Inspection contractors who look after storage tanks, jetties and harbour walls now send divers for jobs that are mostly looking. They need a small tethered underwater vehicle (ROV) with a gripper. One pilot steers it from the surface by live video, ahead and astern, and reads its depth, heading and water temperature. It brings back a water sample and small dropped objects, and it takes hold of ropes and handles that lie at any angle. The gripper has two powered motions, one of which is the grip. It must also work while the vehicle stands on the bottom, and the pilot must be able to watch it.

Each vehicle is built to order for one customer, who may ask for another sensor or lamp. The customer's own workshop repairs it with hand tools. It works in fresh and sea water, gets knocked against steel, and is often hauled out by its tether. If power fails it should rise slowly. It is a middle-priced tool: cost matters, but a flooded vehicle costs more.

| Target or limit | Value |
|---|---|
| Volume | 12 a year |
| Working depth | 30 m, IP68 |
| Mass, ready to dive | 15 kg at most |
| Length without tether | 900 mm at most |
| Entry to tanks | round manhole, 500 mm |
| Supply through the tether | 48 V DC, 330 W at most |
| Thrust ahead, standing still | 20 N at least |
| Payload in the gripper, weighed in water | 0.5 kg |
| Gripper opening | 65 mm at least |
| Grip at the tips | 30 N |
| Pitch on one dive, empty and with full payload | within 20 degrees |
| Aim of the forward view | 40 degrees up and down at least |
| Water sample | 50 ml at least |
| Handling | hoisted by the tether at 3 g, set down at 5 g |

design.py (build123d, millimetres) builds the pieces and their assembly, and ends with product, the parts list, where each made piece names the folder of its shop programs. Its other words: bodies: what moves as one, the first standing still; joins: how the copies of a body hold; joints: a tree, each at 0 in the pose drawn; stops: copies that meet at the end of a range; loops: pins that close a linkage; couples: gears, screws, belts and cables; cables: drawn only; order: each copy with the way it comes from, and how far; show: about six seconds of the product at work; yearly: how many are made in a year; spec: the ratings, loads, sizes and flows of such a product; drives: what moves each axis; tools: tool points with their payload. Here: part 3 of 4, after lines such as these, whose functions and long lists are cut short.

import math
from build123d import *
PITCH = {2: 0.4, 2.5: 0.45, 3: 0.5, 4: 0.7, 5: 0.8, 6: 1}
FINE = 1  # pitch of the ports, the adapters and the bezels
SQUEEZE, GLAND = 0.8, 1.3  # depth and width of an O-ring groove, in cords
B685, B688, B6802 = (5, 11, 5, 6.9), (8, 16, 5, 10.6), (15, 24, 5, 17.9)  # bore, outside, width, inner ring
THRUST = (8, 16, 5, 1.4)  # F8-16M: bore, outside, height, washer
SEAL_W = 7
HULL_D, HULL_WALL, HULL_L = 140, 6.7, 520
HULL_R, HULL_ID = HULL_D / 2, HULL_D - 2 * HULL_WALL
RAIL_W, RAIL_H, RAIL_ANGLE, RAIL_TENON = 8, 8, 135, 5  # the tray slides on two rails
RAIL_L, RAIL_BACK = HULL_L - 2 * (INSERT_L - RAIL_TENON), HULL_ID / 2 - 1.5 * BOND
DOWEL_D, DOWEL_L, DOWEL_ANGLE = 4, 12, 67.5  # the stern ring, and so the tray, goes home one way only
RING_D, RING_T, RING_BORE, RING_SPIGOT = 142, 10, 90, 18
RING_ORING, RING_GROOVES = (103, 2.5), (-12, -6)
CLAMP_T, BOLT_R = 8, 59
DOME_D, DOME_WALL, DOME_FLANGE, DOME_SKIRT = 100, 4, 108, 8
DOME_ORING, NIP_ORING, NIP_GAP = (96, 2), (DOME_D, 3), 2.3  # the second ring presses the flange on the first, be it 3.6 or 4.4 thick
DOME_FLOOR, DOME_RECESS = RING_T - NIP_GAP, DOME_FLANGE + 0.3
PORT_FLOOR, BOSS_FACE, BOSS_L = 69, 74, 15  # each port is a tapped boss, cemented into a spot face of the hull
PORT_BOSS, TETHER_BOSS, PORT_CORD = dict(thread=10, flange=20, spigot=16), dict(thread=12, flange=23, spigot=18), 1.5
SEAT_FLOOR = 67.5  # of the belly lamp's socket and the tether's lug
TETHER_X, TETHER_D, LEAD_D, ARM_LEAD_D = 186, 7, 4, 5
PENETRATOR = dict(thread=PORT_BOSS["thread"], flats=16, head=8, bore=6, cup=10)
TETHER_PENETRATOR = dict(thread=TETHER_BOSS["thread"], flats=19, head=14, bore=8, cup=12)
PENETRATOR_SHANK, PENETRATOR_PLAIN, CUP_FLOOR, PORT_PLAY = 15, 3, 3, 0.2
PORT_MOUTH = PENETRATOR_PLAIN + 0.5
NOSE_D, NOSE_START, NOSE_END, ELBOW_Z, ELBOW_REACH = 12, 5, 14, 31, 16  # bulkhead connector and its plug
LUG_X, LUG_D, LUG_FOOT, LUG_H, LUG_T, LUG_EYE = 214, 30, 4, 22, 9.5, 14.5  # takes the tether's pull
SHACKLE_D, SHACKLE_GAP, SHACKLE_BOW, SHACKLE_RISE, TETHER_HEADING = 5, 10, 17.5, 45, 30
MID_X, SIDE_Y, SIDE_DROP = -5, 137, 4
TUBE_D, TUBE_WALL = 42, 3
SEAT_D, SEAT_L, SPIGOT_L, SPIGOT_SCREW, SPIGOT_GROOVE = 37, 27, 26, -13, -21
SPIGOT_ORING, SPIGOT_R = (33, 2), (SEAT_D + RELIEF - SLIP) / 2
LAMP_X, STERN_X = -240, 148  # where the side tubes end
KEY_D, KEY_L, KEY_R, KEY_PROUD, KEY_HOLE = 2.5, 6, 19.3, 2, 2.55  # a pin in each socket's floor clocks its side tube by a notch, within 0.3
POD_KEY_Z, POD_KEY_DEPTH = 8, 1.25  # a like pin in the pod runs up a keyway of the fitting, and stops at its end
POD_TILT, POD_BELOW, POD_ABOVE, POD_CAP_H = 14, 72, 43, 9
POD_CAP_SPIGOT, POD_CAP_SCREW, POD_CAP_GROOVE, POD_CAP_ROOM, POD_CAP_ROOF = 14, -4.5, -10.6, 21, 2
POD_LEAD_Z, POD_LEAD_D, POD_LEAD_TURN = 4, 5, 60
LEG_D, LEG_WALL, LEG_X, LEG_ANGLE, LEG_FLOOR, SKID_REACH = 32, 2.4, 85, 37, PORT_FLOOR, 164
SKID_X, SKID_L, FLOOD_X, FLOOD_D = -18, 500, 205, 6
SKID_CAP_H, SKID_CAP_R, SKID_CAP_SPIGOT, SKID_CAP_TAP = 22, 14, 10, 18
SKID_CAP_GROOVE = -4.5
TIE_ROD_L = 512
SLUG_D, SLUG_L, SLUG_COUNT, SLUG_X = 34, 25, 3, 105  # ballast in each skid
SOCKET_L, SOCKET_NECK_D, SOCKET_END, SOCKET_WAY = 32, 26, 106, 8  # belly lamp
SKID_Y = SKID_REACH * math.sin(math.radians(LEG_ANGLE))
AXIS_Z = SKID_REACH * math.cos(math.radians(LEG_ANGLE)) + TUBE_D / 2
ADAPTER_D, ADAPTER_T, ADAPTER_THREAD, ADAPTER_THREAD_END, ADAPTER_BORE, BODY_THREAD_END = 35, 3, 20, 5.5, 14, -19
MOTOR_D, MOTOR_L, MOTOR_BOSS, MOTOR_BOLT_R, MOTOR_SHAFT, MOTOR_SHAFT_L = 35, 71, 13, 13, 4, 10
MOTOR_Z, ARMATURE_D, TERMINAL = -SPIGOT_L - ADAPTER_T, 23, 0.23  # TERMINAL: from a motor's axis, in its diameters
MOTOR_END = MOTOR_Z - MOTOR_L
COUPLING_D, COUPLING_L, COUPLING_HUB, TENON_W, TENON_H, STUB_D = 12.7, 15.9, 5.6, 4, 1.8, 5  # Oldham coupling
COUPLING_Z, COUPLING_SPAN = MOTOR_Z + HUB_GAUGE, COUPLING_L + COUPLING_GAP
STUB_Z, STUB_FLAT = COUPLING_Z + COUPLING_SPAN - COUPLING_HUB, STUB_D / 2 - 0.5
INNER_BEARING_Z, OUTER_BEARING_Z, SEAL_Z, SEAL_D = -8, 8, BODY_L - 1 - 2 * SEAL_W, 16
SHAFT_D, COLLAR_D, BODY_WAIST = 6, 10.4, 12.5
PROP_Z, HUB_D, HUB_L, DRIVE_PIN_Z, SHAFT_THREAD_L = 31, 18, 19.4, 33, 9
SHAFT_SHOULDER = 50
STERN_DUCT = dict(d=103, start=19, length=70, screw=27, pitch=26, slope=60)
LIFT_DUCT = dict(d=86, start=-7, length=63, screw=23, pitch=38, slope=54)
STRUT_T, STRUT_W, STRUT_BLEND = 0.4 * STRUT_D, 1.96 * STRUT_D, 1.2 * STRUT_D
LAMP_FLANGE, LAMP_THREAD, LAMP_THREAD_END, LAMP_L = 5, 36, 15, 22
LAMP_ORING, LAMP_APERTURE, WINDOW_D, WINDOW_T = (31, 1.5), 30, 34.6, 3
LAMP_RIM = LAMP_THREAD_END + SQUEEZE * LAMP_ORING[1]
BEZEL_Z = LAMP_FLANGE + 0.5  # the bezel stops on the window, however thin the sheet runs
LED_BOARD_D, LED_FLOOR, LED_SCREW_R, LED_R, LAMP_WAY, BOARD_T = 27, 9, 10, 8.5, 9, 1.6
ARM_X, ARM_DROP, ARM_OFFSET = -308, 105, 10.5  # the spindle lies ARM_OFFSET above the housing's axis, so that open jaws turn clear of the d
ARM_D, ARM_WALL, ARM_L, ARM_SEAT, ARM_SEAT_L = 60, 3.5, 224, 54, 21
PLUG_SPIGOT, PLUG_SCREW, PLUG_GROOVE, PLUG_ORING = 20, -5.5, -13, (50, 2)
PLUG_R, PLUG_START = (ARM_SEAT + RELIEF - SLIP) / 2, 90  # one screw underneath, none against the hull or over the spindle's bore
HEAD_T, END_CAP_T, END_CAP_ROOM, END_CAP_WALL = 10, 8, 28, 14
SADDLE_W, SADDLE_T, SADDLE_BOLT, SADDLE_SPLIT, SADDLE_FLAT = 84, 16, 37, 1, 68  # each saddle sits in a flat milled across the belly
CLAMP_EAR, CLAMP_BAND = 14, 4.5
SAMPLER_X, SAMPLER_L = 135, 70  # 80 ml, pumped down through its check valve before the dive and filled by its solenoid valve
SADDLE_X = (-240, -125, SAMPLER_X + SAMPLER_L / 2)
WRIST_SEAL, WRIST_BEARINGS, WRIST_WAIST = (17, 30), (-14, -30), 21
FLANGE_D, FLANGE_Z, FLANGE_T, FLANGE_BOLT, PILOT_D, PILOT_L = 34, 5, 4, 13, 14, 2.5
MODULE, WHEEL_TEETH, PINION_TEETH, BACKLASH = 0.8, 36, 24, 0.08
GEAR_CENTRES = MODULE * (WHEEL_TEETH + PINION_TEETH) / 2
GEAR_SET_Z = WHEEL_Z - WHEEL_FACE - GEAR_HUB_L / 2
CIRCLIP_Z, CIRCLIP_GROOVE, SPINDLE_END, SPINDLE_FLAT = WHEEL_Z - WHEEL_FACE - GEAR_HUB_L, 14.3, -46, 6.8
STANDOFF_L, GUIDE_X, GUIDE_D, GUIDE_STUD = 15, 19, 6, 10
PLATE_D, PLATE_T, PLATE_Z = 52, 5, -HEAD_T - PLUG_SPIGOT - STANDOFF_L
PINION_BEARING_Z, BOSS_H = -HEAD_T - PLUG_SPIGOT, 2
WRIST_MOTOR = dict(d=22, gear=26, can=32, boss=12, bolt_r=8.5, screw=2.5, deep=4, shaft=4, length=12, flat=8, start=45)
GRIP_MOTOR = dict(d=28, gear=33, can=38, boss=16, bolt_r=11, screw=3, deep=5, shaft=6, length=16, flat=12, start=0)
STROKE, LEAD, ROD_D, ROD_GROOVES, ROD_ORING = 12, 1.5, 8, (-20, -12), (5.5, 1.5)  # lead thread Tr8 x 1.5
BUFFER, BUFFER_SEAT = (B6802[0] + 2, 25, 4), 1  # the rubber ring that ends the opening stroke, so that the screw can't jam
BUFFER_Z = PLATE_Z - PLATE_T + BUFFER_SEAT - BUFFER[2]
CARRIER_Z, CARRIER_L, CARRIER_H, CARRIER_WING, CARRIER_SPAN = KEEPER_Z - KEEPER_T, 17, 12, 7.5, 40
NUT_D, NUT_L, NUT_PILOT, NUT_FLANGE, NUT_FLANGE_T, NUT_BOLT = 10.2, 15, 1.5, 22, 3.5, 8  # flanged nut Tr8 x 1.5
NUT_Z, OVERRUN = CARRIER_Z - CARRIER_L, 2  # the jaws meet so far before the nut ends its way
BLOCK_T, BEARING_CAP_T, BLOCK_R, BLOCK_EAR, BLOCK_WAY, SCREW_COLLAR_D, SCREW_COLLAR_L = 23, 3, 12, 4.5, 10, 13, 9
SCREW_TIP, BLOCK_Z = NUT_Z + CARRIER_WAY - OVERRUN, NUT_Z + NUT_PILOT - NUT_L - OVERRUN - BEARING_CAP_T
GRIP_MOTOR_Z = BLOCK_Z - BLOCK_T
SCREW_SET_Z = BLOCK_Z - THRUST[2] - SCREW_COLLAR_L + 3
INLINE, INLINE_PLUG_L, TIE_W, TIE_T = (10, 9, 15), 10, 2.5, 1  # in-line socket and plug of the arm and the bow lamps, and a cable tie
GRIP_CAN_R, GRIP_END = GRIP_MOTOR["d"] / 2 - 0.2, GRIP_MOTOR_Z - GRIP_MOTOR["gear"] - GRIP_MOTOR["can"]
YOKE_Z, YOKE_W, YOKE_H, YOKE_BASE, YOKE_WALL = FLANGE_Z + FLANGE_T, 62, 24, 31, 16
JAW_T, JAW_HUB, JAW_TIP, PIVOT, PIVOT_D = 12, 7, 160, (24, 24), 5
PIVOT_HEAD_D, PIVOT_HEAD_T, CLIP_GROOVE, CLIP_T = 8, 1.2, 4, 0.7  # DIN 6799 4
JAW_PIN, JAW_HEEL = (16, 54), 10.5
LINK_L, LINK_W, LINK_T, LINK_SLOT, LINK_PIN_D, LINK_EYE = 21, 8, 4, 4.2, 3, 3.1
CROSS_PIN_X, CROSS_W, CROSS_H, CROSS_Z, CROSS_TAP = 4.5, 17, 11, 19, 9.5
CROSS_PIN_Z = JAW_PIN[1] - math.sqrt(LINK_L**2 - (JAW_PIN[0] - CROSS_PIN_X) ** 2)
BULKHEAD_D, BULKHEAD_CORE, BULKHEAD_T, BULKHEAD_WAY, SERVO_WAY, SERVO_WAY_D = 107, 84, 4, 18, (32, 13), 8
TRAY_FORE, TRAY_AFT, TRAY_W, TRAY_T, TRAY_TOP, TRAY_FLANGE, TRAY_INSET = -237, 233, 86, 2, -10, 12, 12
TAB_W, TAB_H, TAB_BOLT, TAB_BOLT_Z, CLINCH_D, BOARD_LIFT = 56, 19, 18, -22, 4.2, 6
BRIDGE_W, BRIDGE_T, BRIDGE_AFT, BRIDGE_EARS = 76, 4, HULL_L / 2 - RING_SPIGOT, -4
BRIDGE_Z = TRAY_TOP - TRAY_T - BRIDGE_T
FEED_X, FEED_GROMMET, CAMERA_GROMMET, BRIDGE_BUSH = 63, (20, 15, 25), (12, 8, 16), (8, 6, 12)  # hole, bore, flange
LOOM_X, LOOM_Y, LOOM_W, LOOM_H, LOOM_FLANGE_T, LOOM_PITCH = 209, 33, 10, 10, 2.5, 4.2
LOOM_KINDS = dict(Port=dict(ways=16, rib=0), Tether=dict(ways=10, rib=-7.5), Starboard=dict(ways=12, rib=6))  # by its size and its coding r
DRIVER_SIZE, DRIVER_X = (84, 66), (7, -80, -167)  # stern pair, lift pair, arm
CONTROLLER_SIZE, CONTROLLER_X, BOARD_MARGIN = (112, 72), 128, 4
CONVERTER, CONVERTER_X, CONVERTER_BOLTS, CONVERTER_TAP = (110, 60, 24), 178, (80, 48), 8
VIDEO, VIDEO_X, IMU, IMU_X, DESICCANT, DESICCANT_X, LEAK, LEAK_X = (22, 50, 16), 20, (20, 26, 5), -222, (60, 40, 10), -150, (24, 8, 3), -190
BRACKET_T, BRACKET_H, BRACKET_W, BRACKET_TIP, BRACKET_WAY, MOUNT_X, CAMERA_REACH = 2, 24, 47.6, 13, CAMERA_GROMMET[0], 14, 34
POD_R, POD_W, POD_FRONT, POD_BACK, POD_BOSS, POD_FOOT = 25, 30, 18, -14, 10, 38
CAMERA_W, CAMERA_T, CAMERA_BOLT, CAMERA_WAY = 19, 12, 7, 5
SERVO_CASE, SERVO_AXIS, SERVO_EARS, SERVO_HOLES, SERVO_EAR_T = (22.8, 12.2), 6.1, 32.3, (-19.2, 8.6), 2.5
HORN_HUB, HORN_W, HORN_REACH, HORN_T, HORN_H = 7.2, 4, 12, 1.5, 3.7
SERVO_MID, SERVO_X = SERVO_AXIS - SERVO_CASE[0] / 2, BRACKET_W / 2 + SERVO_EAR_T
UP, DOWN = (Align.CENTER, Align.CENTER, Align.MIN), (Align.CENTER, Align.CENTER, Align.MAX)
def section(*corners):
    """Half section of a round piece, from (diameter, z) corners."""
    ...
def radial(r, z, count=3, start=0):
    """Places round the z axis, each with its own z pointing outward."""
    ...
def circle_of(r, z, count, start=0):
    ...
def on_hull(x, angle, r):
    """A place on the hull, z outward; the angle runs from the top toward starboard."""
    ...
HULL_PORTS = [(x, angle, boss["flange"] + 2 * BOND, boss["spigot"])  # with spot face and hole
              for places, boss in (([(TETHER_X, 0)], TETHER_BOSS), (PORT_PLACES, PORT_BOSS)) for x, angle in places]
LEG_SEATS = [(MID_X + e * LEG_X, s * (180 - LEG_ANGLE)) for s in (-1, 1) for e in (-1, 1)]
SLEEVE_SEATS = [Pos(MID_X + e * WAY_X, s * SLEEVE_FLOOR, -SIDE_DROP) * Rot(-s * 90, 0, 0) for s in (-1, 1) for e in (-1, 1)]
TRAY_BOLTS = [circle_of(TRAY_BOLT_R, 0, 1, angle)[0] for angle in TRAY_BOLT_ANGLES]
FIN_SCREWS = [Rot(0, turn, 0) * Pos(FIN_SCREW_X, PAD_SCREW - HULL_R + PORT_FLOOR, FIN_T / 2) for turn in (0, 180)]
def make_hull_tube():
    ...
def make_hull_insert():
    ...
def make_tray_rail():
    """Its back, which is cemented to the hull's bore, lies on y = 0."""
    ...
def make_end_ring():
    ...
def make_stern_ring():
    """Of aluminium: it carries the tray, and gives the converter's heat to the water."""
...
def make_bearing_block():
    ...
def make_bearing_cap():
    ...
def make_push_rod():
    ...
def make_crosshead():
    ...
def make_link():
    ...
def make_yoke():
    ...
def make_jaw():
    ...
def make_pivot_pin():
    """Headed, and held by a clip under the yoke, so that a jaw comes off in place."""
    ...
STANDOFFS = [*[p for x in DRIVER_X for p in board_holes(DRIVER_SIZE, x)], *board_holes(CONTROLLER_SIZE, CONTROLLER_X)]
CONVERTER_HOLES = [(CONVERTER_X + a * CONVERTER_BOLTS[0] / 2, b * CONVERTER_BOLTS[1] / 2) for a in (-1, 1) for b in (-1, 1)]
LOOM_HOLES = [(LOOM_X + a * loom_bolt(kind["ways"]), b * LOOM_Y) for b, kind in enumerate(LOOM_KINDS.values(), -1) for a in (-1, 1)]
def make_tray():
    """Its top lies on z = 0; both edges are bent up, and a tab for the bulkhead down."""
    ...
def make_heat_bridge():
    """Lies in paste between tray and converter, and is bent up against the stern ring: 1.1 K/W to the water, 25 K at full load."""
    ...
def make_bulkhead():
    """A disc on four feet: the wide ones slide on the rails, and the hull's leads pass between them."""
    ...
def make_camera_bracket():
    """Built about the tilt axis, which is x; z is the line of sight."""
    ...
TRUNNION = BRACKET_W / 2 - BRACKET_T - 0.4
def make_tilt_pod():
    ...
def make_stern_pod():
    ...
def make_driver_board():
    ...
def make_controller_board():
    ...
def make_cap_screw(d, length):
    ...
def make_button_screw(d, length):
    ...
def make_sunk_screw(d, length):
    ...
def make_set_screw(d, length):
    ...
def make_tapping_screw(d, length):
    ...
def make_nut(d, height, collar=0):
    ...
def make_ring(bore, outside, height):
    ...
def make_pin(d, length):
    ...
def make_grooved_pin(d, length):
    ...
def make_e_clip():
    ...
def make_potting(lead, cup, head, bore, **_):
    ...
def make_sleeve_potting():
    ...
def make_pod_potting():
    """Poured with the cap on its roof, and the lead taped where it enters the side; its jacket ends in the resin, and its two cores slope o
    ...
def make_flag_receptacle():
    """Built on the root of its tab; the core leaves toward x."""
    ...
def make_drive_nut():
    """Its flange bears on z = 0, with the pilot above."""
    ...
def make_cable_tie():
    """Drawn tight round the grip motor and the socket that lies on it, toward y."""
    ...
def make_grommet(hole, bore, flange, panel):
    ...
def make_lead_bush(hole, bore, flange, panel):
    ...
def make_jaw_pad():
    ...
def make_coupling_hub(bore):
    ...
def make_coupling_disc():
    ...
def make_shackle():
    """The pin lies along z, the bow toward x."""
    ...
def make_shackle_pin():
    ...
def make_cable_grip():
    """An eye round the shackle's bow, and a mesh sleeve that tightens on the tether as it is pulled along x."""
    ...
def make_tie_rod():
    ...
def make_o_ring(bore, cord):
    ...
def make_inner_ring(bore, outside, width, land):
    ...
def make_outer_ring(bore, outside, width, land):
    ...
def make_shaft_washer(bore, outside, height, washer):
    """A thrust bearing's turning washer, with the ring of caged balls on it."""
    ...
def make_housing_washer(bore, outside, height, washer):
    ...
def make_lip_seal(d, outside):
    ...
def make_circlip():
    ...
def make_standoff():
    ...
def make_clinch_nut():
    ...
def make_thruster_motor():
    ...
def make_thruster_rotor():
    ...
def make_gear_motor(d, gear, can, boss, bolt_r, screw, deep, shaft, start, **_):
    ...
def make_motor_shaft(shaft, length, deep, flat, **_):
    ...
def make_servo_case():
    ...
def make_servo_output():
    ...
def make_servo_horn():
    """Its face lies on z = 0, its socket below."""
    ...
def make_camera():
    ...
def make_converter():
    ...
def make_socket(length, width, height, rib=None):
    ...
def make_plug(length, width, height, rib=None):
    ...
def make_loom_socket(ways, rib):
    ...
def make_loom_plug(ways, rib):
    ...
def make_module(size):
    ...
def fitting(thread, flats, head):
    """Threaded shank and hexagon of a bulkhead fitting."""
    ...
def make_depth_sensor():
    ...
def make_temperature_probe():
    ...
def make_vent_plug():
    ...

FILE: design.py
def make_bulkhead_connector():
    with BuildPart() as connector:
        fitting(PENETRATOR["thread"], 16, NOSE_START)
        Cylinder(NOSE_D / 2, NOSE_END, align=UP)
    return connector.part


def make_elbow_plug():
    """Built on its connector's origin: a locking sleeve, and a moulded elbow toward x."""
    start = NOSE_START + 2
    with BuildPart() as plug:
        revolve(section((NOSE_D, start), (NOSE_D + 4, start), (NOSE_D + 4, NOSE_END + 6), (11, NOSE_END + 6), (11, ELBOW_Z + 5.5), (0, ELBOW_Z + 5.5), (0, NOSE_END), (NOSE_D, NOSE_END)), Axis.Z)
        with Locations(*radial(0, ELBOW_Z, 1)):
            Cylinder(4.5, ELBOW_REACH, align=UP)
    return plug.part


VALVE_D, VALVE_L = 24, 44


def make_valve(d, length):
    with BuildPart() as valve:
        fitting(PENETRATOR["thread"], 16, 8)
        with Locations((0, 0, 8)):
            Cylinder(d / 2, length - 8, align=UP)
        Hole(3 / 2)
    return valve.part


# ================================================================ where things stand
def frame(origin, z, x):
    return Plane(origin, x, z).location


def spot(place, x=0, y=0, z=0):
    return [round(v, 3) for v in (place * Pos(x, y, z)).position]


def way(place, x=0, y=0, z=1):
    return [round(v, 6) for v in (place * Pos(x, y, z)).position - place.position]


FLIP, UPRIGHT = Rot(180, 0, 0), Rot(90, 0, 0)
SIDES = (-1, 1)  # port, starboard
HULL = Pos(0, 0, AXIS_Z)
ENDS = [frame((s * HULL_L / 2, 0, AXIS_Z), (s, 0, 0), (0, s, 0)) for s in (-1, 1)]  # bow, stern
SIDE_Z = AXIS_Z - SIDE_DROP
STERN_THRUSTERS = [frame((STERN_X, s * SIDE_Y, SIDE_Z), (1, 0, 0), (0, s, 0)) for s in SIDES]
PODS = [Pos(MID_X, s * SIDE_Y, SIDE_Z) * Rot(s * POD_TILT, 0, 0) * frame((0, 0, 0), (0, 0, -1), (0, s, 0)) for s in SIDES]
LIFT_THRUSTERS = [p * Pos(0, 0, POD_BELOW) for p in PODS]
POD_CAPS = [p * Pos(0, 0, -POD_ABOVE) * FLIP * Rot(0, 0, 180 - s * POD_LEAD_TURN) for p, s in zip(PODS, SIDES)]
THRUSTERS = STERN_THRUSTERS + LIFT_THRUSTERS
MID_FITTINGS = [p * frame((0, 0, 0), (0, 1, 0), (0, 0, 1)) for p in PODS]
MOTOR_BACKS = [p * Pos(0, 0, MOTOR_END) * FLIP * Rot(0, 0, turn) for p in THRUSTERS for turn in (0, 180)]  # one for each tab, which lies toward y
DUCTS = [STERN_DUCT, STERN_DUCT, LIFT_DUCT, LIFT_DUCT]
LAMPS = [*[frame((LAMP_X, s * SIDE_Y, SIDE_Z), (-1, 0, 0), (0, s, 0)) for s in SIDES], HULL * on_hull(MID_X, 180, SOCKET_END)]
SKIDS = [Pos(SKID_X, s * SKID_Y, TUBE_D / 2) for s in SIDES]
SKID_CAPS = [p * Rot(0, e * 90, 0) * Pos(0, 0, SKID_L / 2) for p in SKIDS for e in (-1, 1)]
BALLAST = [frame((SLUG_X - SLUG_COUNT * SLUG_L / 2, s * SKID_Y, TUBE_D / 2), (1, 0, 0), (0, 1, 0)) for s in SIDES]
LEGS = [HULL * on_hull(x, angle, LEG_FLOOR) for x, angle in LEG_SEATS]
FIN = Pos(0, 0, AXIS_Z + HULL_R) * UPRIGHT
RAILS = [HULL * on_hull(0, s * RAIL_ANGLE, RAIL_BACK) * Rot(-90, 0, 0) for s in SIDES]
SLEEVES = [HULL * p for p in SLEEVE_SEATS]
TETHER_PORT, *PORTS = [HULL * on_hull(x, angle, BOSS_FACE) for x, angle, *_ in HULL_PORTS]
LIFT_PORTS, (ARM_PORT, VALVE_PORT, DEPTH_PORT, PROBE_PORT, VENT_PORT) = PORTS[:2], PORTS[2:]
ELBOWS = [ARM_PORT * Rot(0, 0, -90), VALVE_PORT * Rot(0, 0, 90)]  # to starboard, to port
LUG = HULL * on_hull(LUG_X, 0, SEAT_FLOOR)
SHACKLE = LUG * Pos(0, 0, LUG_EYE) * Rot(0, -SHACKLE_RISE, 0) * UPRIGHT
TETHER_GRIP = SHACKLE * Pos(SHACKLE_BOW, 0, 0) * Rot(0, TETHER_HEADING, 0)
ARM = frame((ARM_X, 0, AXIS_Z - ARM_DROP + ARM_OFFSET), (-1, 0, 0), (0, 1, 0))
HOUSING = ARM * Pos(0, ARM_OFFSET, -HEAD_T)
SAMPLER = frame((SAMPLER_X, 0, AXIS_Z - ARM_DROP), (-1, 0, 0), (0, 1, 0))
END_CAPS = [HOUSING * Pos(0, 0, -ARM_L) * Rot(0, 180, 0), SAMPLER, SAMPLER * Pos(0, 0, -SAMPLER_L) * Rot(0, 180, 0)]
CAP_PORTS = [p * Pos(0, 0, END_CAP_T) for p in END_CAPS]
PORT_SEAL = Pos(0, 0, -SQUEEZE * PORT_CORD / 2)
MOTOR_HUB, SHAFT_HUB = Pos(0, 0, COUPLING_Z), Pos(0, 0, COUPLING_Z + COUPLING_SPAN) * Rot(0, 0, 90) * FLIP
THRUST_BEARINGS = [ARM * Pos(0, 0, BLOCK_Z - THRUST[2]), ARM * Pos(0, 0, BLOCK_Z - THRUST[2] - SCREW_COLLAR_L) * FLIP]
CLAMPS = [Pos(x, 0, AXIS_Z - ARM_DROP) for x in SADDLE_X]
WRIST_DRIVE = ARM * Pos(0, GEAR_CENTRES, PLATE_Z - PLATE_T)
PINION_TURN = Rot(0, 0, 90 + 180 / PINION_TEETH)  # a gap faces the wheel's tooth

GRIP_DRIVE = ARM * Pos(0, 0, GRIP_MOTOR_Z)
INLINES = [*[p * Pos(0, 0, -SPIGOT_L) * FLIP for p in LAMPS[:2]], ARM * Pos(0, GRIP_CAN_R + INLINE[1] / 2, GRIP_END + INLINE[2] + INLINE_PLUG_L) * FLIP]
JAWS = [ARM * Rot(0, 0, turn) * UPRIGHT for turn in (0, 180)]
PIVOTS = [ARM * frame((s * PIVOT[0], -YOKE_H / 2, PIVOT[1]), (0, -1, 0), (-s, 0, 0)) for s in (1, -1)]
LINK_PLACE = Pos((CROSS_PIN_X + JAW_PIN[0]) / 2, (CROSS_PIN_Z + JAW_PIN[1]) / 2, -LINK_T / 2) * Rot(0, 0, math.degrees(math.atan2(JAW_PIN[1] - CROSS_PIN_Z, JAW_PIN[0] - CROSS_PIN_X)))
DECK_Z = AXIS_Z + TRAY_TOP
BOARD_Z = DECK_Z + BOARD_LIFT
BULKHEADS = [frame((x, 0, AXIS_Z), (s, 0, 0), (0, s, 0)) for s, x in ((-1, TRAY_FORE), (1, BRIDGE_AFT - BRIDGE_T))]
LOOMS = [Pos(LOOM_X, s * LOOM_Y, DECK_Z) for s in (-1, 0, 1)]
CAMERAS = [p * Pos(0, 0, BULKHEAD_T + CAMERA_REACH) for p in BULKHEADS]
SERVO = CAMERAS[0] * frame((SERVO_X, 0, 0), (-1, 0, 0), (0, 0, 1))
LEAK_Z = AXIS_Z - math.sqrt((HULL_ID / 2) ** 2 - (LEAK[1] / 2) ** 2)


def copies(piece, places, *local):
    """One copy of the piece at each local place on each of the places."""
    return [p * q * piece for p in places for q in local or [Pos()]]


def lifted(*heights):
    return [Pos(0, 0, z) for z in heights]


if __name__ == "__main__":
    assembly = Compound(children=[
        HULL * make_hull_tube(),  # Hull tube-1
        *copies(make_hull_insert(), ENDS),  # Hull insert
        *copies(make_tray_rail(), RAILS),  # Tray rail
        ENDS[0] * make_end_ring(),  # End ring-1
        ENDS[1] * make_stern_ring(),  # Stern ring-1
        ENDS[1] * circle_of(BOLT_R, -DOWEL_L / 2, 1, DOWEL_ANGLE)[0] * make_pin(DOWEL_D, DOWEL_L),  # Ring dowel-1
        *copies(make_o_ring(*RING_ORING), ENDS, *lifted(*RING_GROOVES)),  # Ring seal
        *copies(make_o_ring(*DOME_ORING), ENDS, *lifted(DOME_FLOOR - SQUEEZE * DOME_ORING[1] / 2)),  # Dome seal
        *copies(make_dome(), ENDS, *lifted(DOME_FLOOR)),  # Dome
        *copies(make_o_ring(*NIP_ORING), ENDS, *lifted(DOME_FLOOR + DOME_WALL + NIP_GAP / 2)),  # Dome nip ring
        *copies(make_clamp_ring(), ENDS, *lifted(RING_T)),  # Clamp ring
        *copies(make_sunk_screw(4, 16), ENDS, *circle_of(BOLT_R, RING_T + CLAMP_T, 4)),  # Dome screw
        *copies(make_sunk_screw(4, 30), ENDS, *circle_of(BOLT_R, RING_T + CLAMP_T, 4, 45)),  # Ring screw
        FIN * make_fin(),  # Fin-1
        HULL * on_hull(0, 0, PORT_FLOOR) * make_fin_pad(),  # Fin pad-1
        *copies(make_cap_screw(4, 12), [FIN], *FIN_SCREWS),  # Fin screw
        *copies(make_hull_float(), [HULL * Rot(0, 0, turn) for turn in (180, 0)]),  # Hull float
        *copies(make_wing(), [HULL * Pos(MID_X, 0, 0) * Rot(0, 0, turn) for turn in (180, 0)]),  # Wing
        *copies(make_lead_sleeve(), SLEEVES),  # Lead sleeve
        *copies(make_sleeve_potting(), SLEEVES),  # Sleeve potting
        *copies(make_mid_fitting(), MID_FITTINGS),  # Mid fitting
        *copies(make_pin(KEY_D, KEY_L), MID_FITTINGS, *[p * Pos(0, 0, KEY_PROUD - KEY_L) for p in TUBE_KEYS]),  # Tube key
        *copies(make_pin(KEY_D, KEY_L), LIFT_THRUSTERS, POD_KEY * Pos(0, 0, -POD_KEY_DEPTH)),  # Pod key
        *copies(make_lamp_tube(), LAMPS[:2]),  # Lamp tube
        *copies(make_motor_tube(), STERN_THRUSTERS),  # Motor tube
        *copies(make_pod_tube(), LIFT_THRUSTERS),  # Pod tube
        *copies(make_pod_cap(), POD_CAPS),  # Pod cap
        *copies(make_o_ring(*SPIGOT_ORING), POD_CAPS, *lifted(POD_CAP_GROOVE)),  # Pod seal
        *copies(make_sunk_screw(2.5, 6), POD_CAPS, *radial(TUBE_D / 2, POD_CAP_SCREW)),  # Pod cap screw
        LAMPS[2] * make_lamp_socket(),  # Lamp socket-1
        *copies(make_leg(), LEGS),  # Leg
        *copies(make_leg_socket(), LEGS),  # Leg socket
        *copies(make_skid_tube(), SKIDS),  # Skid tube
        *copies(make_skid_cap(), SKID_CAPS),  # Skid cap
        *copies(make_o_ring(*SPIGOT_ORING), SKID_CAPS, *lifted(SKID_CAP_GROOVE)),  # Skid cap ring
        *copies(make_tie_rod(), SKIDS, Rot(0, 90, 0) * Pos(0, 0, TIE_ROD_L / 2)),  # Tie rod
        *copies(make_ballast_slug(), BALLAST, *lifted(*[k * SLUG_L for k in range(SLUG_COUNT)])),  # Ballast slug
        *copies(make_nut(6, 5.2), BALLAST, FLIP, *lifted(SLUG_COUNT * SLUG_L)),  # Ballast nut
        *copies(make_port_boss(), PORTS),  # Port boss
        TETHER_PORT * make_tether_boss(),  # Tether boss-1
        *copies(make_o_ring(PORT_BOSS["thread"], PORT_CORD), PORTS + CAP_PORTS, PORT_SEAL),  # Port seal
        TETHER_PORT * PORT_SEAL * make_o_ring(TETHER_BOSS["thread"], PORT_CORD),  # Tether seal-1
        *copies(make_penetrator(), LIFT_PORTS + CAP_PORTS[:1]),  # Penetrator
        TETHER_PORT * make_tether_penetrator(),  # Tether penetrator-1
        *copies(make_potting(LEAD_D, **PENETRATOR), LIFT_PORTS),  # Lead potting
        CAP_PORTS[0] * make_potting(ARM_LEAD_D, **PENETRATOR),  # Arm potting-1
        TETHER_PORT * make_potting(TETHER_D, **TETHER_PENETRATOR),  # Tether potting-1
        LUG * make_tether_lug(),  # Tether lug-1
        SHACKLE * make_shackle(),  # Shackle-1
        SHACKLE * make_shackle_pin(),  # Shackle pin-1
        TETHER_GRIP * make_cable_grip(),  # Tether grip-1
        *copies(make_bulkhead_connector(), [ARM_PORT, VALVE_PORT]),  # Bulkhead connector
        *copies(make_elbow_plug(), ELBOWS),  # Elbow plug
        DEPTH_PORT * make_depth_sensor(),  # Depth sensor-1
        PROBE_PORT * make_temperature_probe(),  # Temperature probe-1
        VENT_PORT * make_vent_plug(),  # Vacuum plug-1
        *copies(make_pod_potting(), POD_CAPS),  # Pod potting
        *copies(make_thruster_body(), THRUSTERS),  # Thruster body
        *copies(make_o_ring(*SPIGOT_ORING), THRUSTERS + LAMPS, *lifted(SPIGOT_GROOVE)),  # Spigot seal
        *copies(make_motor_adapter(), THRUSTERS, *lifted(MOTOR_Z)),  # Motor adapter
        *copies(make_thruster_motor(), THRUSTERS, *lifted(MOTOR_Z)),  # Thruster motor
        *copies(make_thruster_rotor(), THRUSTERS, *lifted(MOTOR_Z)),  # Thruster rotor
        *copies(make_flag_receptacle(), MOTOR_BACKS, Pos(0, TERMINAL * MOTOR_D, 0)),  # Motor terminal
        *copies(make_sunk_screw(2.5, 6), THRUSTERS, *circle_of(MOTOR_BOLT_R, -SPIGOT_L, 3)),  # Motor screw
        *copies(make_propeller_shaft(), THRUSTERS),  # Propeller shaft
        *copies(make_coupling_hub(MOTOR_SHAFT), THRUSTERS, MOTOR_HUB),  # Motor hub
        *copies(make_coupling_disc(), THRUSTERS, *lifted(COUPLING_Z + COUPLING_SPAN / 2)),  # Coupling disc
        *copies(make_coupling_hub(STUB_D), THRUSTERS, SHAFT_HUB),  # Shaft hub
        *copies(make_set_screw(3, 4), THRUSTERS, MOTOR_HUB * radial(MOTOR_SHAFT / 2 + 3.5, COUPLING_HUB / 2, 1)[0]),  # Motor set screw
        *copies(make_set_screw(3, 4), THRUSTERS, SHAFT_HUB * radial(STUB_FLAT + 4, COUPLING_HUB / 2, 1)[0]),  # Shaft set screw
        *copies(make_inner_ring(*B688), THRUSTERS, *lifted(INNER_BEARING_Z)),  # Motor bearing inner
        *copies(make_outer_ring(*B688), THRUSTERS, *lifted(INNER_BEARING_Z)),  # Motor bearing outer
        *copies(make_inner_ring(*B688), THRUSTERS, *lifted(OUTER_BEARING_Z)),  # Nose bearing inner
        *copies(make_outer_ring(*B688), THRUSTERS, *lifted(OUTER_BEARING_Z)),  # Nose bearing outer
        *copies(make_lip_seal(SHAFT_D, SEAL_D), THRUSTERS, *lifted(SEAL_Z, SEAL_Z + SEAL_W)),  # Shaft seal
        *copies(make_pin(2, 12), THRUSTERS, *radial(-6, DRIVE_PIN_Z, 1)),  # Drive pin
        THRUSTERS[0] * make_stern_propeller_left(),  # Stern propeller left-1
        THRUSTERS[1] * make_stern_propeller_right(),  # Stern propeller right-1
        THRUSTERS[2] * make_lift_propeller_left(),  # Lift propeller left-1
        THRUSTERS[3] * make_lift_propeller_right(),  # Lift propeller right-1
        *copies(make_ring(5.3, 10, 1), THRUSTERS, *lifted(PROP_Z + HUB_L)),  # Propeller washer
        *copies(make_nut(5, 4.7, 1.5), THRUSTERS, *lifted(PROP_Z + HUB_L + 1)),  # Propeller nut
        *copies(make_stern_duct(), STERN_THRUSTERS),  # Stern duct
        *copies(make_lift_duct(), LIFT_THRUSTERS),  # Lift duct
        *copies(make_stern_strut(), STERN_THRUSTERS, *circle_of(0, 0, 3)),  # Stern strut
        *copies(make_lift_strut(), LIFT_THRUSTERS, *circle_of(0, 0, 3)),  # Lift strut
        *copies(make_button_screw(2.5, 10), THRUSTERS, *radial(TUBE_D / 2 + STRUT_T, SPIGOT_SCREW)),  # Strut screw
        *copies(make_sunk_screw(2.5, 10), [p * q for p, d in zip(THRUSTERS, DUCTS) for q in radial(d["d"] / 2, d["screw"])]),  # Duct screw
        *copies(make_nut(2.5, 2, 0.75), [p * q for p, d in zip(THRUSTERS, DUCTS) for q in radial(strut_land(d) - STRUT_T, d["screw"])], FLIP),  # Duct nut
        *copies(make_lamp_body(), LAMPS),  # Lamp body
        *copies(make_ring(LEAD_D, LAMP_WAY, 12), LAMPS, *lifted(-SPIGOT_L)),  # Lamp potting
        *copies(make_lamp_board(), LAMPS, *lifted(LED_FLOOR)),  # Lamp board
        *copies(make_cap_screw(2, 6), LAMPS, *circle_of(LED_SCREW_R, LED_FLOOR + BOARD_T, 2)),  # Lamp board screw
        *copies(make_o_ring(*LAMP_ORING), LAMPS, *lifted((LAMP_THREAD_END + LAMP_RIM) / 2)),  # Window seal
        *copies(make_lamp_window(), LAMPS, *lifted(LAMP_RIM)),  # Lamp window
        *copies(make_lamp_bezel(), LAMPS),  # Lamp bezel
        *copies(make_sunk_screw(2.5, 8), LAMPS, *radial(TUBE_D / 2, SPIGOT_SCREW)),  # Lamp screw
        *copies(make_socket(*INLINE), INLINES),  # Inline socket
        *copies(make_plug(*INLINE[:2], INLINE_PLUG_L), INLINES, *lifted(INLINE[2])),  # Inline plug
        ARM * Pos(0, 0, GRIP_END + INLINE_PLUG_L + INLINE[2] * 3 / 4) * make_cable_tie(),  # Cable tie-1
        *copies(make_saddle(), CLAMPS, *lifted(ARM_DROP)),  # Saddle
        *copies(make_clamp_cap(), CLAMPS),  # Clamp cap
        *copies(make_cap_screw(4, 25), CLAMPS, *[Pos(0, s * SADDLE_BOLT, -SADDLE_SPLIT / 2 - CLAMP_EAR) * FLIP for s in SIDES]),  # Clamp screw
        HOUSING * make_arm_housing(),  # Arm housing-1
        HOUSING * make_arm_head(),  # Arm head-1
        *copies(make_end_cap(), END_CAPS),  # End cap
        *copies(make_o_ring(*PLUG_ORING), [HOUSING, *END_CAPS], *lifted(PLUG_GROOVE)),  # Plug seal
        *copies(make_sunk_screw(3, 10), [HOUSING, *END_CAPS], *radial(ARM_D / 2, PLUG_SCREW, 3, PLUG_START)),  # Plug screw
        SAMPLER * make_sampler_tube(),  # Sampler tube-1
        CAP_PORTS[1] * make_valve(VALVE_D, VALVE_L),  # Sampler valve-1
        CAP_PORTS[2] * make_valve(14, 20),  # Check valve-1
        ARM * Pos(0, 0, -SEAL_W - 0.3) * make_lip_seal(*WRIST_SEAL),  # Wrist seal-1
        *copies(make_inner_ring(*B6802), [ARM], *lifted(*WRIST_BEARINGS)),  # Wrist bearing inner
        *copies(make_outer_ring(*B6802), [ARM], *lifted(*WRIST_BEARINGS)),  # Wrist bearing outer
        ARM * make_spindle(),  # Spindle-1
        ARM * make_wrist_wheel(),  # Wrist wheel-1
        *copies(make_set_screw(3, 4), [ARM], *radial(SPINDLE_FLAT + 4, GEAR_SET_Z, 1)),  # Wheel set screw
        ARM * Pos(0, 0, CIRCLIP_Z - 1.05) * make_circlip(),  # Spindle circlip-1
        *copies(make_standoff(), [ARM], *[Pos(s * GUIDE_X, 0, PLATE_Z + STANDOFF_L) * FLIP for s in SIDES]),  # Arm standoff
        ARM * Pos(0, 0, PLATE_Z) * make_gear_plate(),  # Gear plate-1
        ARM * Pos(0, 0, BUFFER_Z) * make_ring(*BUFFER),  # Grip buffer-1
        WRIST_DRIVE * make_gear_motor(**WRIST_MOTOR),  # Wrist motor-1
        WRIST_DRIVE * PINION_TURN * make_motor_shaft(**WRIST_MOTOR),  # Wrist motor shaft-1
        *copies(make_button_screw(2.5, 8), [WRIST_DRIVE], *circle_of(WRIST_MOTOR["bolt_r"], PLATE_T, 2, WRIST_MOTOR["start"])),  # Wrist motor screw
        ARM * Pos(0, GEAR_CENTRES, 0) * PINION_TURN * make_wrist_pinion(),  # Wrist pinion-1
        *copies(make_set_screw(3, 4), [ARM * Pos(0, GEAR_CENTRES, 0) * PINION_TURN], *radial(WRIST_MOTOR["shaft"] / 2 + 3.5, GEAR_SET_Z, 1)),  # Pinion set screw
        ARM * Pos(0, GEAR_CENTRES, PINION_BEARING_Z) * make_inner_ring(*B685),  # Pinion bearing inner-1
        ARM * Pos(0, GEAR_CENTRES, PINION_BEARING_Z) * make_outer_ring(*B685),  # Pinion bearing outer-1
        *copies(make_guide_rod(), [ARM], *[Pos(s * GUIDE_X, 0, PLATE_Z - PLATE_T) for s in SIDES]),  # Guide rod
        ARM * Pos(0, 0, NUT_Z) * make_drive_nut(),  # Drive nut-1
        ARM * Pos(0, 0, CARRIER_Z) * make_nut_carrier(),  # Nut carrier-1
        ARM * Pos(0, 0, CARRIER_Z) * make_swivel_keeper(),  # Swivel keeper-1
        *copies(make_cap_screw(3, 25), [ARM], *[p * FLIP for p in circle_of(NUT_BOLT, NUT_Z - NUT_FLANGE_T, 2)]),  # Keeper screw
        ARM * make_lead_screw(),  # Lead screw-1
        *copies(make_set_screw(3, 4), [ARM], *radial(GRIP_MOTOR["shaft"] / 2 + 3.5, SCREW_SET_Z, 1, 270)),  # Lead set screw
        *copies(make_shaft_washer(*THRUST), THRUST_BEARINGS),  # Thrust bearing inner
        *copies(make_housing_washer(*THRUST), THRUST_BEARINGS, *lifted(THRUST[2] - THRUST[3])),  # Thrust bearing outer
        ARM * Pos(0, 0, BLOCK_Z) * make_bearing_block(),  # Bearing block-1
        ARM * Pos(0, 0, BLOCK_Z) * make_bearing_cap(),  # Bearing cap-1
        GRIP_DRIVE * make_gear_motor(**GRIP_MOTOR),  # Grip motor-1
        GRIP_DRIVE * Rot(0, 0, 270) * make_motor_shaft(**GRIP_MOTOR),  # Grip motor shaft-1
        *copies(make_cap_screw(3, 30), [ARM], *circle_of(GRIP_MOTOR["bolt_r"], BLOCK_Z + BEARING_CAP_T, 2)),  # Grip motor screw
        *copies(make_cap_screw(3, 35), [GRIP_DRIVE], *[Pos(s * GUIDE_X, 0, 0) * FLIP for s in SIDES]),  # Block screw
        ARM * make_push_rod(),  # Push rod-1
        *copies(make_o_ring(*ROD_ORING), [ARM], *lifted(*ROD_GROOVES)),  # Rod seal
        ARM * make_crosshead(),  # Crosshead-1
        ARM * make_yoke(),  # Yoke-1
        *copies(make_cap_screw(4, 10), [ARM], *[p * FLIP for p in circle_of(FLANGE_BOLT, FLANGE_Z, 2)]),  # Yoke screw
        *copies(make_jaw(), JAWS),  # Jaw
        *copies(make_jaw_pad(), JAWS),  # Jaw pad
        *copies(make_link(), JAWS, LINK_PLACE),  # Link
        *copies(make_pivot_pin(), PIVOTS),  # Pivot pin
        *copies(make_e_clip(), PIVOTS, *lifted(-YOKE_H - 0.22 - CLIP_T)),  # Pivot clip
        *copies(make_grooved_pin(LINK_PIN_D, JAW_T), JAWS, Pos(*JAW_PIN, -JAW_T / 2)),  # Jaw pin
        *copies(make_pin(LINK_PIN_D, 10), JAWS, Pos(CROSS_PIN_X, CROSS_PIN_Z, -5)),  # Crosshead pin
        Pos(0, 0, DECK_Z) * make_tray(),  # Tray-1
        HULL * make_heat_bridge(),  # Heat bridge-1
        BULKHEADS[1] * Pos(0, 0, BRIDGE_T) * make_lead_bush(*BRIDGE_BUSH, BRIDGE_T),  # Bridge bush-1
        BULKHEADS[0] * make_bulkhead(),  # Bulkhead-1
        *copies(make_cap_screw(3, 12), BULKHEADS[1:], *[p * FLIP for p in TRAY_BOLTS]),  # Bulkhead screw
        *copies(make_clinch_nut(), BULKHEADS[:1], *[Pos(s * TAB_BOLT, TAB_BOLT_Z, -TRAY_T) * FLIP for s in SIDES]),  # Tray nut
        *copies(make_cap_screw(3, 8), BULKHEADS[:1], *[Pos(s * TAB_BOLT, TAB_BOLT_Z, BULKHEAD_T) for s in SIDES]),  # Tray screw
        Pos(FEED_X, 0, DECK_Z) * make_grommet(*FEED_GROMMET, TRAY_T),  # Tray grommet-1
        LOOMS[0] * make_loom_socket(**LOOM_KINDS["Port"]),  # Port loom socket-1
        LOOMS[1] * make_loom_socket(**LOOM_KINDS["Tether"]),  # Tether loom socket-1
        LOOMS[2] * make_loom_socket(**LOOM_KINDS["Starboard"]),  # Starboard loom socket-1
        LOOMS[0] * Pos(0, 0, LOOM_H) * make_loom_plug(**LOOM_KINDS["Port"]),  # Port loom plug-1
        LOOMS[1] * Pos(0, 0, LOOM_H) * make_loom_plug(**LOOM_KINDS["Tether"]),  # Tether loom plug-1
        LOOMS[2] * Pos(0, 0, LOOM_H) * make_loom_plug(**LOOM_KINDS["Starboard"]),  # Starboard loom plug-1
        *copies(make_cap_screw(2.5, 8), [Pos(*p, DECK_Z + LOOM_FLANGE_T) for p in LOOM_HOLES]),  # Loom screw
        *copies(make_ring(3, CLINCH_D, BOARD_LIFT + TRAY_T), [Pos(*p, DECK_Z - TRAY_T) for p in STANDOFFS]),  # Board standoff
        *copies(make_driver_board(), [Pos(x, 0, BOARD_Z) for x in DRIVER_X]),  # Driver board
        Pos(CONTROLLER_X, 0, BOARD_Z) * make_controller_board(),  # Controller board-1
        *copies(make_button_screw(3, 6), [Pos(*p, BOARD_Z + BOARD_T) for p in STANDOFFS]),  # Board screw
        HULL * Pos(CONVERTER_X, 0, BRIDGE_Z) * make_converter(),  # Converter-1
        *copies(make_button_screw(3, 12), [Pos(*p, DECK_Z) for p in CONVERTER_HOLES]),  # Converter screw
        Pos(VIDEO_X, 0, DECK_Z - TRAY_T) * FLIP * make_module(VIDEO),  # Video link-1
        Pos(IMU_X, 0, DECK_Z) * make_module(IMU),  # Attitude sensor-1
        Pos(DESICCANT_X, 0, DECK_Z - TRAY_T) * FLIP * make_module(DESICCANT),  # Desiccant-1
        Pos(LEAK_X, 0, LEAK_Z) * make_module(LEAK),  # Leak probe-1
        CAMERAS[0] * make_camera_bracket(),  # Camera bracket-1
        CAMERAS[0] * Pos(0, 0, BRACKET_T - CAMERA_REACH) * make_grommet(*CAMERA_GROMMET, BRACKET_T),  # Camera grommet-1
        *copies(make_button_screw(3, 12), CAMERAS[:1], *circle_of(MOUNT_X, BRACKET_T - CAMERA_REACH, 2)),  # Bracket screw
        *copies(make_nut(3, 2.4, 1.6), BULKHEADS[:1], *[p * FLIP for p in circle_of(MOUNT_X, 0, 2)]),  # Bracket nut
        CAMERAS[0] * make_tilt_pod(),  # Tilt pod-1
        *copies(make_pin(3, 12), CAMERAS[:1], *radial(TRUNNION - 8, 0, 1, 180)),  # Tilt pin

        SERVO * make_servo_case(),  # Tilt servo-1
        SERVO * make_servo_output(),  # Tilt servo output-1
        CAMERAS[0] * radial(POD_W / 2 - HORN_H, 0, 1)[0] * FLIP * make_servo_horn(),  # Tilt servo horn-1
        *copies(make_cap_screw(2, 5), [SERVO], *[Pos(x, 0, 0) * FLIP for x in SERVO_HOLES]),  # Servo screw
        CAMERAS[1] * make_stern_pod(),  # Stern pod-1
        *copies(make_tapping_screw(2.9, 13), BULKHEADS[1:], *[p * FLIP for p in circle_of(MOUNT_X, 0, 2)]),  # Pod screw
        *copies(make_camera(), CAMERAS),  # Camera
        *copies(make_cap_screw(2, 12), CAMERAS, *[Pos(0, s * CAMERA_BOLT, POD_BACK) * FLIP for s in SIDES]),  # Camera screw
    ])


# ================================================================ the product
def c(name, *numbers):
    return [f"{name}-{k}" for k in numbers or (1,)]


def nth(name, k, each):
    """The copies that belong to the k-th of several like assemblies."""
    return c(name, *range((k - 1) * each + 1, k * each + 1))


def made(name, material, finish, **more):
    return name, {"folder": name.lower().replace(" ", "_"), "material": material, "finish": finish, **more}


def standard(name, size, finish="stainless steel"):
    return name, {"bought": size, "finish": finish, **({"material": "stainless steel 316"} if finish == "stainless steel" else {})}


def unit(name, sold_as, material, finish, grams, **more):
    return name, {"bought": sold_as, "material": material, "finish": finish, "grams": grams, **more}


def thread(male, d, pitch, start, end):
    return {"male": male, "d": d, "pitch": pitch, "from": list(start), "to": list(end)}


def axial(male, d, pitch, start, end):
    return [thread(male, d, pitch, (0, 0, start), (0, 0, end))]


def tapped_holes(places, d, depth):
    return [thread(False, d, PITCH[d], spot(p), spot(p, z=-depth)) for p in places]


def o_ring(name, size):
    return standard(name, "ORING {}x{}".format(*size), "black rubber")


GREEN, BLACK, ANODISED, HARD_ANODISED, GREY = "#78c018 paint", "black plastic", "black anodised", "#8e9599 anodised", "aluminium"
PVC, POM, ALU, SHEET, A4 = "PVC", "acetal (POM)", "aluminium 6061-T6", "aluminium 5052-H32", "stainless steel 316"
THRUSTER_MOTOR = "brushed DC motor 35 x 71, 90 W frame, 12 V, 3.7 A, 3200 rpm at 0.105 N m"
WRIST_GEAR_MOTOR = "planetary gear motor 22 mm, 12 V, 370 to 1, 20 rpm, 0.8 N m"
GRIP_GEAR_MOTOR = "planetary gear motor 28 mm, 12 V, 51 to 1, 100 rpm at 0.3 N m"
TILT_SERVO = "hobby servo micro 13 g, metal gears, 0.18 N m"
PORT_THREAD = axial(True, PENETRATOR["thread"], FINE, -PENETRATOR_PLAIN, -PENETRATOR_SHANK)
LOOM_CONNECTOR = "keyed and coded {ways}-way latching connector, 4.2 mm pitch, 13 A, flanged socket and cable plug"
INLINE_CONNECTOR = "keyed 4-way latching in-line connector, 3 mm pitch, 5 A, socket and cable plug"

pieces = dict([
    *[made(name, PVC, GREEN) for name in ("Hull tube", "Wing", "Mid fitting", "Lamp tube", "Motor tube", "Pod tube", "Pod cap", "Lamp socket", "Leg", "Leg socket", "Skid tube", "Stern duct", "Lift duct", "Saddle", "Fin pad", "Tether lug")],
    *[made(name, PVC, "grey plastic") for name in ("Hull insert", "Sampler tube", "Tray rail", "Lead sleeve")],
    *[made(name, PVC, GREEN, threads=axial(False, boss["thread"], FINE, -PORT_MOUTH, -BOSS_L)) for name, boss in (("Port boss", PORT_BOSS), ("Tether boss", TETHER_BOSS))],
    *[made(name, POM, BLACK) for name in ("End ring", "Clamp ring", "Clamp cap", "Bulkhead")],
    made("End cap", POM, BLACK, threads=axial(False, PORT_BOSS["thread"], FINE, END_CAP_T - PORT_MOUTH, END_CAP_T - END_CAP_WALL)),
    made("Skid cap", POM, BLACK, threads=axial(False, 6, PITCH[6], -SKID_CAP_SPIGOT, SKID_CAP_TAP - SKID_CAP_SPIGOT)),
    made("Fin", "HDPE", BLACK),
    made("Ballast slug", A4, "stainless steel"),
    made("Penetrator", ALU, GREEN, threads=PORT_THREAD),
    made("Tether penetrator", ALU, ANODISED, threads=axial(True, TETHER_PENETRATOR["thread"], FINE, -PENETRATOR_PLAIN, -PENETRATOR_SHANK)),
    made("Thruster body", ALU, ANODISED, threads=axial(False, ADAPTER_THREAD, FINE, -SPIGOT_L, BODY_THREAD_END)),
    made("Motor adapter", ALU, GREY, threads=axial(True, ADAPTER_THREAD, FINE, ADAPTER_T + 1.5, ADAPTER_T + ADAPTER_THREAD_END)),
    made("Propeller shaft", A4, "stainless steel", threads=axial(True, 5, PITCH[5], SHAFT_SHOULDER + 1, SHAFT_SHOULDER + SHAFT_THREAD_L)),
    *[made(f"{where} propeller {hand}", "PA12", BLACK) for where in ("Stern", "Lift") for hand in ("left", "right")],
    *[made(name, A4, GREEN) for name in ("Stern strut", "Lift strut")],
    made("Lamp body", ALU, ANODISED, threads=axial(True, LAMP_THREAD, FINE, LAMP_FLANGE + 2, LAMP_THREAD_END - 2)),
    made("Lamp bezel", ALU, ANODISED, threads=axial(False, LAMP_THREAD, FINE, BEZEL_Z, LAMP_THREAD_END - 1)),
    made("Lamp window", "acrylic", "clear"),
    made("Lamp board", "FR4", "white"),
    *[made(name, "FR4", "green") for name in ("Driver board", "Controller board")],
    *[made(name, ALU, ANODISED) for name in ("Arm housing", "Arm head", "Stern ring")],
    *[made(name, ALU, GREY) for name in ("Gear plate", "Bearing block", "Bearing cap")],
    *[made(name, ALU, HARD_ANODISED) for name in ("Yoke", "Jaw", "Link")],
    made("Crosshead", ALU, HARD_ANODISED, threads=axial(False, 5, PITCH[5], CROSS_Z, CROSS_Z + CROSS_TAP)),
    *[made(name, A4, "stainless steel") for name in ("Spindle", "Pivot pin")],
    made("Push rod", A4, "stainless steel", threads=axial(True, 5, PITCH[5], CROSS_Z + 1.5, CROSS_Z + CROSS_TAP - 1.5)),
    made("Guide rod", "stainless steel 303", "stainless steel", threads=axial(True, 3, PITCH[3], 1, GUIDE_STUD)),
    made("Lead screw", "stainless steel 303", "stainless steel", threads=axial(True, ROD_D, LEAD, BLOCK_Z + 3, SCREW_TIP)),
    made("Nut carrier", "phosphor bronze", "bronze"),
    made("Swivel keeper", "phosphor bronze", "bronze"),
    made("Wrist wheel", "brass C360", "brass"),
    made("Wrist pinion", "stainless steel 303", "stainless steel"),
    *[made(name, SHEET, GREY) for name in ("Tray", "Heat bridge")],
    made("Camera bracket", SHEET, ANODISED),
    *[made(name, "PA12", BLACK) for name in ("Tilt pod", "Stern pod")],
    unit("Dome", "acrylic dome port 100 x 4 with 108 flange", "acrylic", "clear", 85),
    o_ring("Ring seal", RING_ORING), o_ring("Dome seal", DOME_ORING), o_ring("Spigot seal", SPIGOT_ORING),
    o_ring("Window seal", LAMP_ORING), o_ring("Plug seal", PLUG_ORING), o_ring("Rod seal", ROD_ORING), o_ring("Dome nip ring", NIP_ORING), o_ring("Pod seal", SPIGOT_ORING),
    o_ring("Port seal", (PORT_BOSS["thread"], PORT_CORD)), o_ring("Tether seal", (TETHER_BOSS["thread"], PORT_CORD)), o_ring("Skid cap ring", SPIGOT_ORING),
    *[unit(f"{name} potting", "flexible epoxy potting resin, poured round the lead", "epoxy resin", BLACK, grams)
      for name, grams in (("Lead", 0.7), ("Arm", 0.5), ("Tether", 1.2), ("Lamp", 0.7), ("Pod", 2.6), ("Sleeve", 1))],
    unit("Drive nut", "flanged trapezoidal nut Tr8 x 1.5, 22 flange, 10.2 x 15", "brass", "brass", 12, threads=axial(False, ROD_D, LEAD, NUT_PILOT, NUT_PILOT - NUT_L)),
    unit("Motor terminal", "insulated flag receptacle 2.8 x 0.5 for 0.5 mm2, 6 A", "brass", "red plastic", 0.3),
    unit("Cable tie", "cable tie 2.5 x 160, nylon, 80 N", "PA6", BLACK, 0.35, flexible=True),
    unit("Grip buffer", "rubber buffer washer 17 x 25 x 4, nitrile 90 Shore A", "rubber NBR", "black rubber", 1.4),
    unit("Jaw pad", "rubber strip 8 x 3, nitrile 60 Shore A, cut 65 long", "rubber NBR", "black rubber", 2),
    unit("Hull float", "closed-cell PVC foam board 40 thick, 100 kg/m3, cut to shape and sealed with epoxy", "PVC foam", GREEN, 33),
    unit("Tray grommet", "rubber grommet for a 20 mm hole, 20 x 15, 2 mm panel", "rubber", "black rubber", 2, flexible=True),
    *[unit(f"{name} hub", f"Oldham coupling hub 12.7, bore {bore}, 0.5 N m", ALU, GREY, 1.7, threads=tapped_holes(radial(COUPLING_D / 2, COUPLING_HUB / 2, 1), 3, (COUPLING_D - bore) / 2))
      for name, bore in (("Motor", MOTOR_SHAFT), ("Shaft", STUB_D))],
    unit("Coupling disc", "Oldham coupling disc 12.7, 0.5 N m", POM, BLACK, 0.6),
    unit("Shackle", "D-shackle 5 mm, 160 kg working load", A4, "stainless steel", 12, threads=axial(False, SHACKLE_D, PITCH[5], -SHACKLE_GAP / 2, -SHACKLE_GAP / 2 - SHACKLE_D)),
    unit("Shackle pin", "screw pin of a D-shackle 5 mm", A4, "stainless steel", 4, threads=axial(True, SHACKLE_D, PITCH[5], 1.5 - SHACKLE_GAP / 2, -SHACKLE_GAP / 2 - SHACKLE_D)),
    unit("Tether grip", "lace-up cable grip with offset eye, for 6 to 8 mm cable, 2 kN", "PA6", BLACK, 3),
    unit("Bulkhead connector", "submersible bulkhead connector M10 x 1, 4 pins, 5 A, keyed", A4, "stainless steel", 20, threads=PORT_THREAD + axial(True, NOSE_D, FINE, NOSE_START + 1, NOSE_END)),
    unit("Elbow plug", "submersible right-angle cable plug with locking sleeve, 4 pins, 5 A, keyed", "TPU", BLACK, 8, threads=axial(False, NOSE_D, FINE, NOSE_START + 2, NOSE_END)),
    *[unit(f"{name} loom {half}", LOOM_CONNECTOR.format(**kind), "PA6", "white plastic", round(0.35 * kind["ways"], 1)) for name, kind in LOOM_KINDS.items() for half in ("socket", "plug")],
    *[unit(f"Inline {half}", INLINE_CONNECTOR, "PA6", BLACK, 1.5) for half in ("socket", "plug")],
    unit("Shaft seal", "rotary shaft seal 6 x 16 x 7, pressure type TCV, 5 bar, fkm, stainless spring", "rubber FKM", "black rubber", 2.7),
    unit("Wrist seal", "rotary shaft seal 17 x 30 x 7, pressure type TCV, 5 bar, nbr, stainless spring", "rubber NBR", "black rubber", 7.4),
    unit("Camera grommet", "rubber grommet for a 12 mm hole, 12 x 8, 2 mm panel", "rubber", "black rubber", 0.95, flexible=True),
    unit("Bridge bush", "push-in nylon cable bush for an 8 mm hole, 8 x 6 x 4", "PA6", BLACK, 0.2),
    *[standard(f"{name} bearing {ring}", f"BEARING {size}", "steel") for name, size in (("Motor", 688), ("Nose", 688), ("Wrist", 6802), ("Pinion", 685)) for ring in ("inner", "outer")],
    *[unit(f"Thrust bearing {ring}", "thrust ball bearing F8-16M, 8 x 16 x 5", "bearing steel 100Cr6", "steel", grams) for ring, grams in (("inner", 2.4), ("outer", 1.5))],
    *[standard(f"{name} set screw", "ISO4026 M3x4", "blackened steel") for name in ("Motor", "Shaft", "Lead", "Wheel", "Pinion")],
    ("Fin screw", {"bought": "ISO4762 M4x12", "material": A4, "finish": "blackened steel"}),
    *[standard(name, size) for name, size in (
        ("Dome screw", "ISO10642 M4x16"), ("Ring screw", "ISO10642 M4x30"), ("Tie rod", f"ROD M6x{TIE_ROD_L}"), ("Ballast nut", "ISO4032 M6"),
        ("Ring dowel", f"ISO2338 {DOWEL_D}x{DOWEL_L}"), ("Pod cap screw", "ISO10642 M2.5x6"), ("Loom screw", "ISO4762 M2.5x8"),
        ("Motor screw", "ISO10642 M2.5x6"), ("Drive pin", "ISO2338 2x12"), ("Propeller washer", "ISO7089 M5"), ("Propeller nut", "ISO7040 M5"), ("Strut screw", "ISO7380 M2.5x10"),
        ("Duct screw", "ISO10642 M2.5x10"), ("Duct nut", "ISO10511 M2.5"), ("Lamp board screw", "ISO4762 M2x6"), ("Lamp screw", "ISO10642 M2.5x8"), ("Clamp screw", "ISO4762 M4x25"),
        ("Plug screw", "ISO10642 M3x10"), ("Wrist motor screw", "ISO7380 M2.5x8"), ("Grip motor screw", "ISO4762 M3x30"), ("Block screw", "ISO4762 M3x35"), ("Yoke screw", "ISO4762 M4x10"),
        ("Tube key", f"ISO2338 {KEY_D}x{KEY_L}"), ("Pod key", f"ISO2338 {KEY_D}x{KEY_L}"),
        ("Keeper screw", "ISO4762 M3x25"), ("Pivot clip", "DIN6799 4"), ("Crosshead pin", "ISO2338 3x10"), ("Bulkhead screw", "ISO4762 M3x12"), ("Tray nut", "CLINCH M3"),
        ("Tray screw", "ISO4762 M3x8"), ("Board standoff", "STANDOFF M3x8"), ("Board screw", "ISO7380 M3x6"), ("Converter screw", "ISO7380 M3x12"), ("Bracket screw", "ISO7380 M3x12"),
        ("Bracket nut", "ISO10511 M3"), ("Tilt pin", "ISO2338 3x12"), ("Servo screw", "ISO4762 M2x5"), ("Pod screw", "TAPPING 2.9x13"), ("Camera screw", "ISO4762 M2x12"))],
    unit("Jaw pin", "grooved pin ISO 8745 3 x 12, stainless", A4, "stainless steel", 0.7),
    unit("Spindle circlip", "shaft circlip DIN 471 15 x 1, groove 14.3 x 1.1", "spring steel", "blackened spring steel", 0.7, flexible=True),
    unit("Arm standoff", "brass spacer pillar M3 x 15 with 6 mm stud", "brass", "brass", 3.3, threads=axial(True, 3, PITCH[3], -0.75, -6) + axial(False, 3, PITCH[3], STANDOFF_L, STANDOFF_L - 7)),
    unit("Thruster motor", THRUSTER_MOTOR, "steel", "zinc steel", 270, threads=tapped_holes(circle_of(MOTOR_BOLT_R, 0, 3), 2.5, 5)),
    unit("Thruster rotor", THRUSTER_MOTOR, "steel", "copper", 70),
    unit("Wrist motor", WRIST_GEAR_MOTOR, "steel", "zinc steel", 88, threads=tapped_holes(circle_of(WRIST_MOTOR["bolt_r"], 0, 4, WRIST_MOTOR["start"]), 2.5, WRIST_MOTOR["deep"])),
    unit("Wrist motor shaft", WRIST_GEAR_MOTOR, "steel", "steel", 2),
    unit("Grip motor", GRIP_GEAR_MOTOR, "steel", "zinc steel", 170, threads=tapped_holes(circle_of(GRIP_MOTOR["bolt_r"], 0, 4), 3, GRIP_MOTOR["deep"])),
    unit("Grip motor shaft", GRIP_GEAR_MOTOR, "steel", "steel", 2.8),
    unit("Tilt servo", TILT_SERVO, "PA6-GF30", BLACK, 12.7),
    unit("Tilt servo output", TILT_SERVO, "brass", "brass", 0.7),
    unit("Tilt servo horn", "nylon servo horn with one 12 mm arm, 4.8 mm 21-tooth spline", "PA6", "white plastic", 0.2),
    unit("Camera", "colour video camera 19 x 19, 90 degree lens, 12 V 1 W", "ABS", BLACK, 10, threads=tapped_holes([Pos(0, s * CAMERA_BOLT, -CAMERA_T / 2) * FLIP for s in SIDES], 2, 5)),
    unit("Converter", "DC-DC converter 36-60 V to 12 V 30 A, with overheat cut-out and four fused leads", "aluminium", GREY, 290, threads=tapped_holes([Pos(x - CONVERTER_X, y, 0) for x, y in CONVERTER_HOLES], 3, CONVERTER_TAP)),
    unit("Video link", "two-channel twisted-pair video transmitter 12 V 1 W, self-adhesive", "ABS", BLACK, 22),
    unit("Attitude sensor", "tilt-compensated compass module, I2C, 5 V, self-adhesive", "ABS", "blue plastic", 4),
    unit("Desiccant", "silica gel pack 20 g, self-adhesive", "paper", "white", 20),
    unit("Leak probe", "water leak sensor, self-adhesive", "FR4", "blue plastic", 1),
    unit("Depth sensor", "bulkhead pressure sensor M10 x 1, 0 to 5 bar, 5 V", A4, "stainless steel", 24, threads=PORT_THREAD),
    unit("Temperature probe", "bulkhead NTC temperature sensor M10 x 1", A4, "stainless steel", 20, threads=PORT_THREAD),
    unit("Vacuum plug", "bulkhead vent plug M10 x 1, with a sealed test cap", ALU, ANODISED, 8, threads=PORT_THREAD),
    unit("Sampler valve", "submersible solenoid valve 2/2, closed at rest, 12 V 4 W, bulkhead M10 x 1", A4, BLACK, 85, threads=PORT_THREAD),
    unit("Check valve", "bulkhead check valve M10 x 1, opens outward", POM, BLACK, 7, threads=PORT_THREAD),
])

PROPS = ["port stern propeller", "starboard stern propeller", "port lift propeller", "starboard lift propeller"]
PROP_COPIES = [f"{where} propeller {hand}-1" for where in ("Stern", "Lift") for hand in ("left", "right")]
POTTINGS = c("Lead potting", 1, 2) + c("Arm potting") + c("Tether potting") + c("Sleeve potting", 1, 2, 3, 4)
ARM_AXIS = dict(at=spot(ARM), axis=way(ARM))
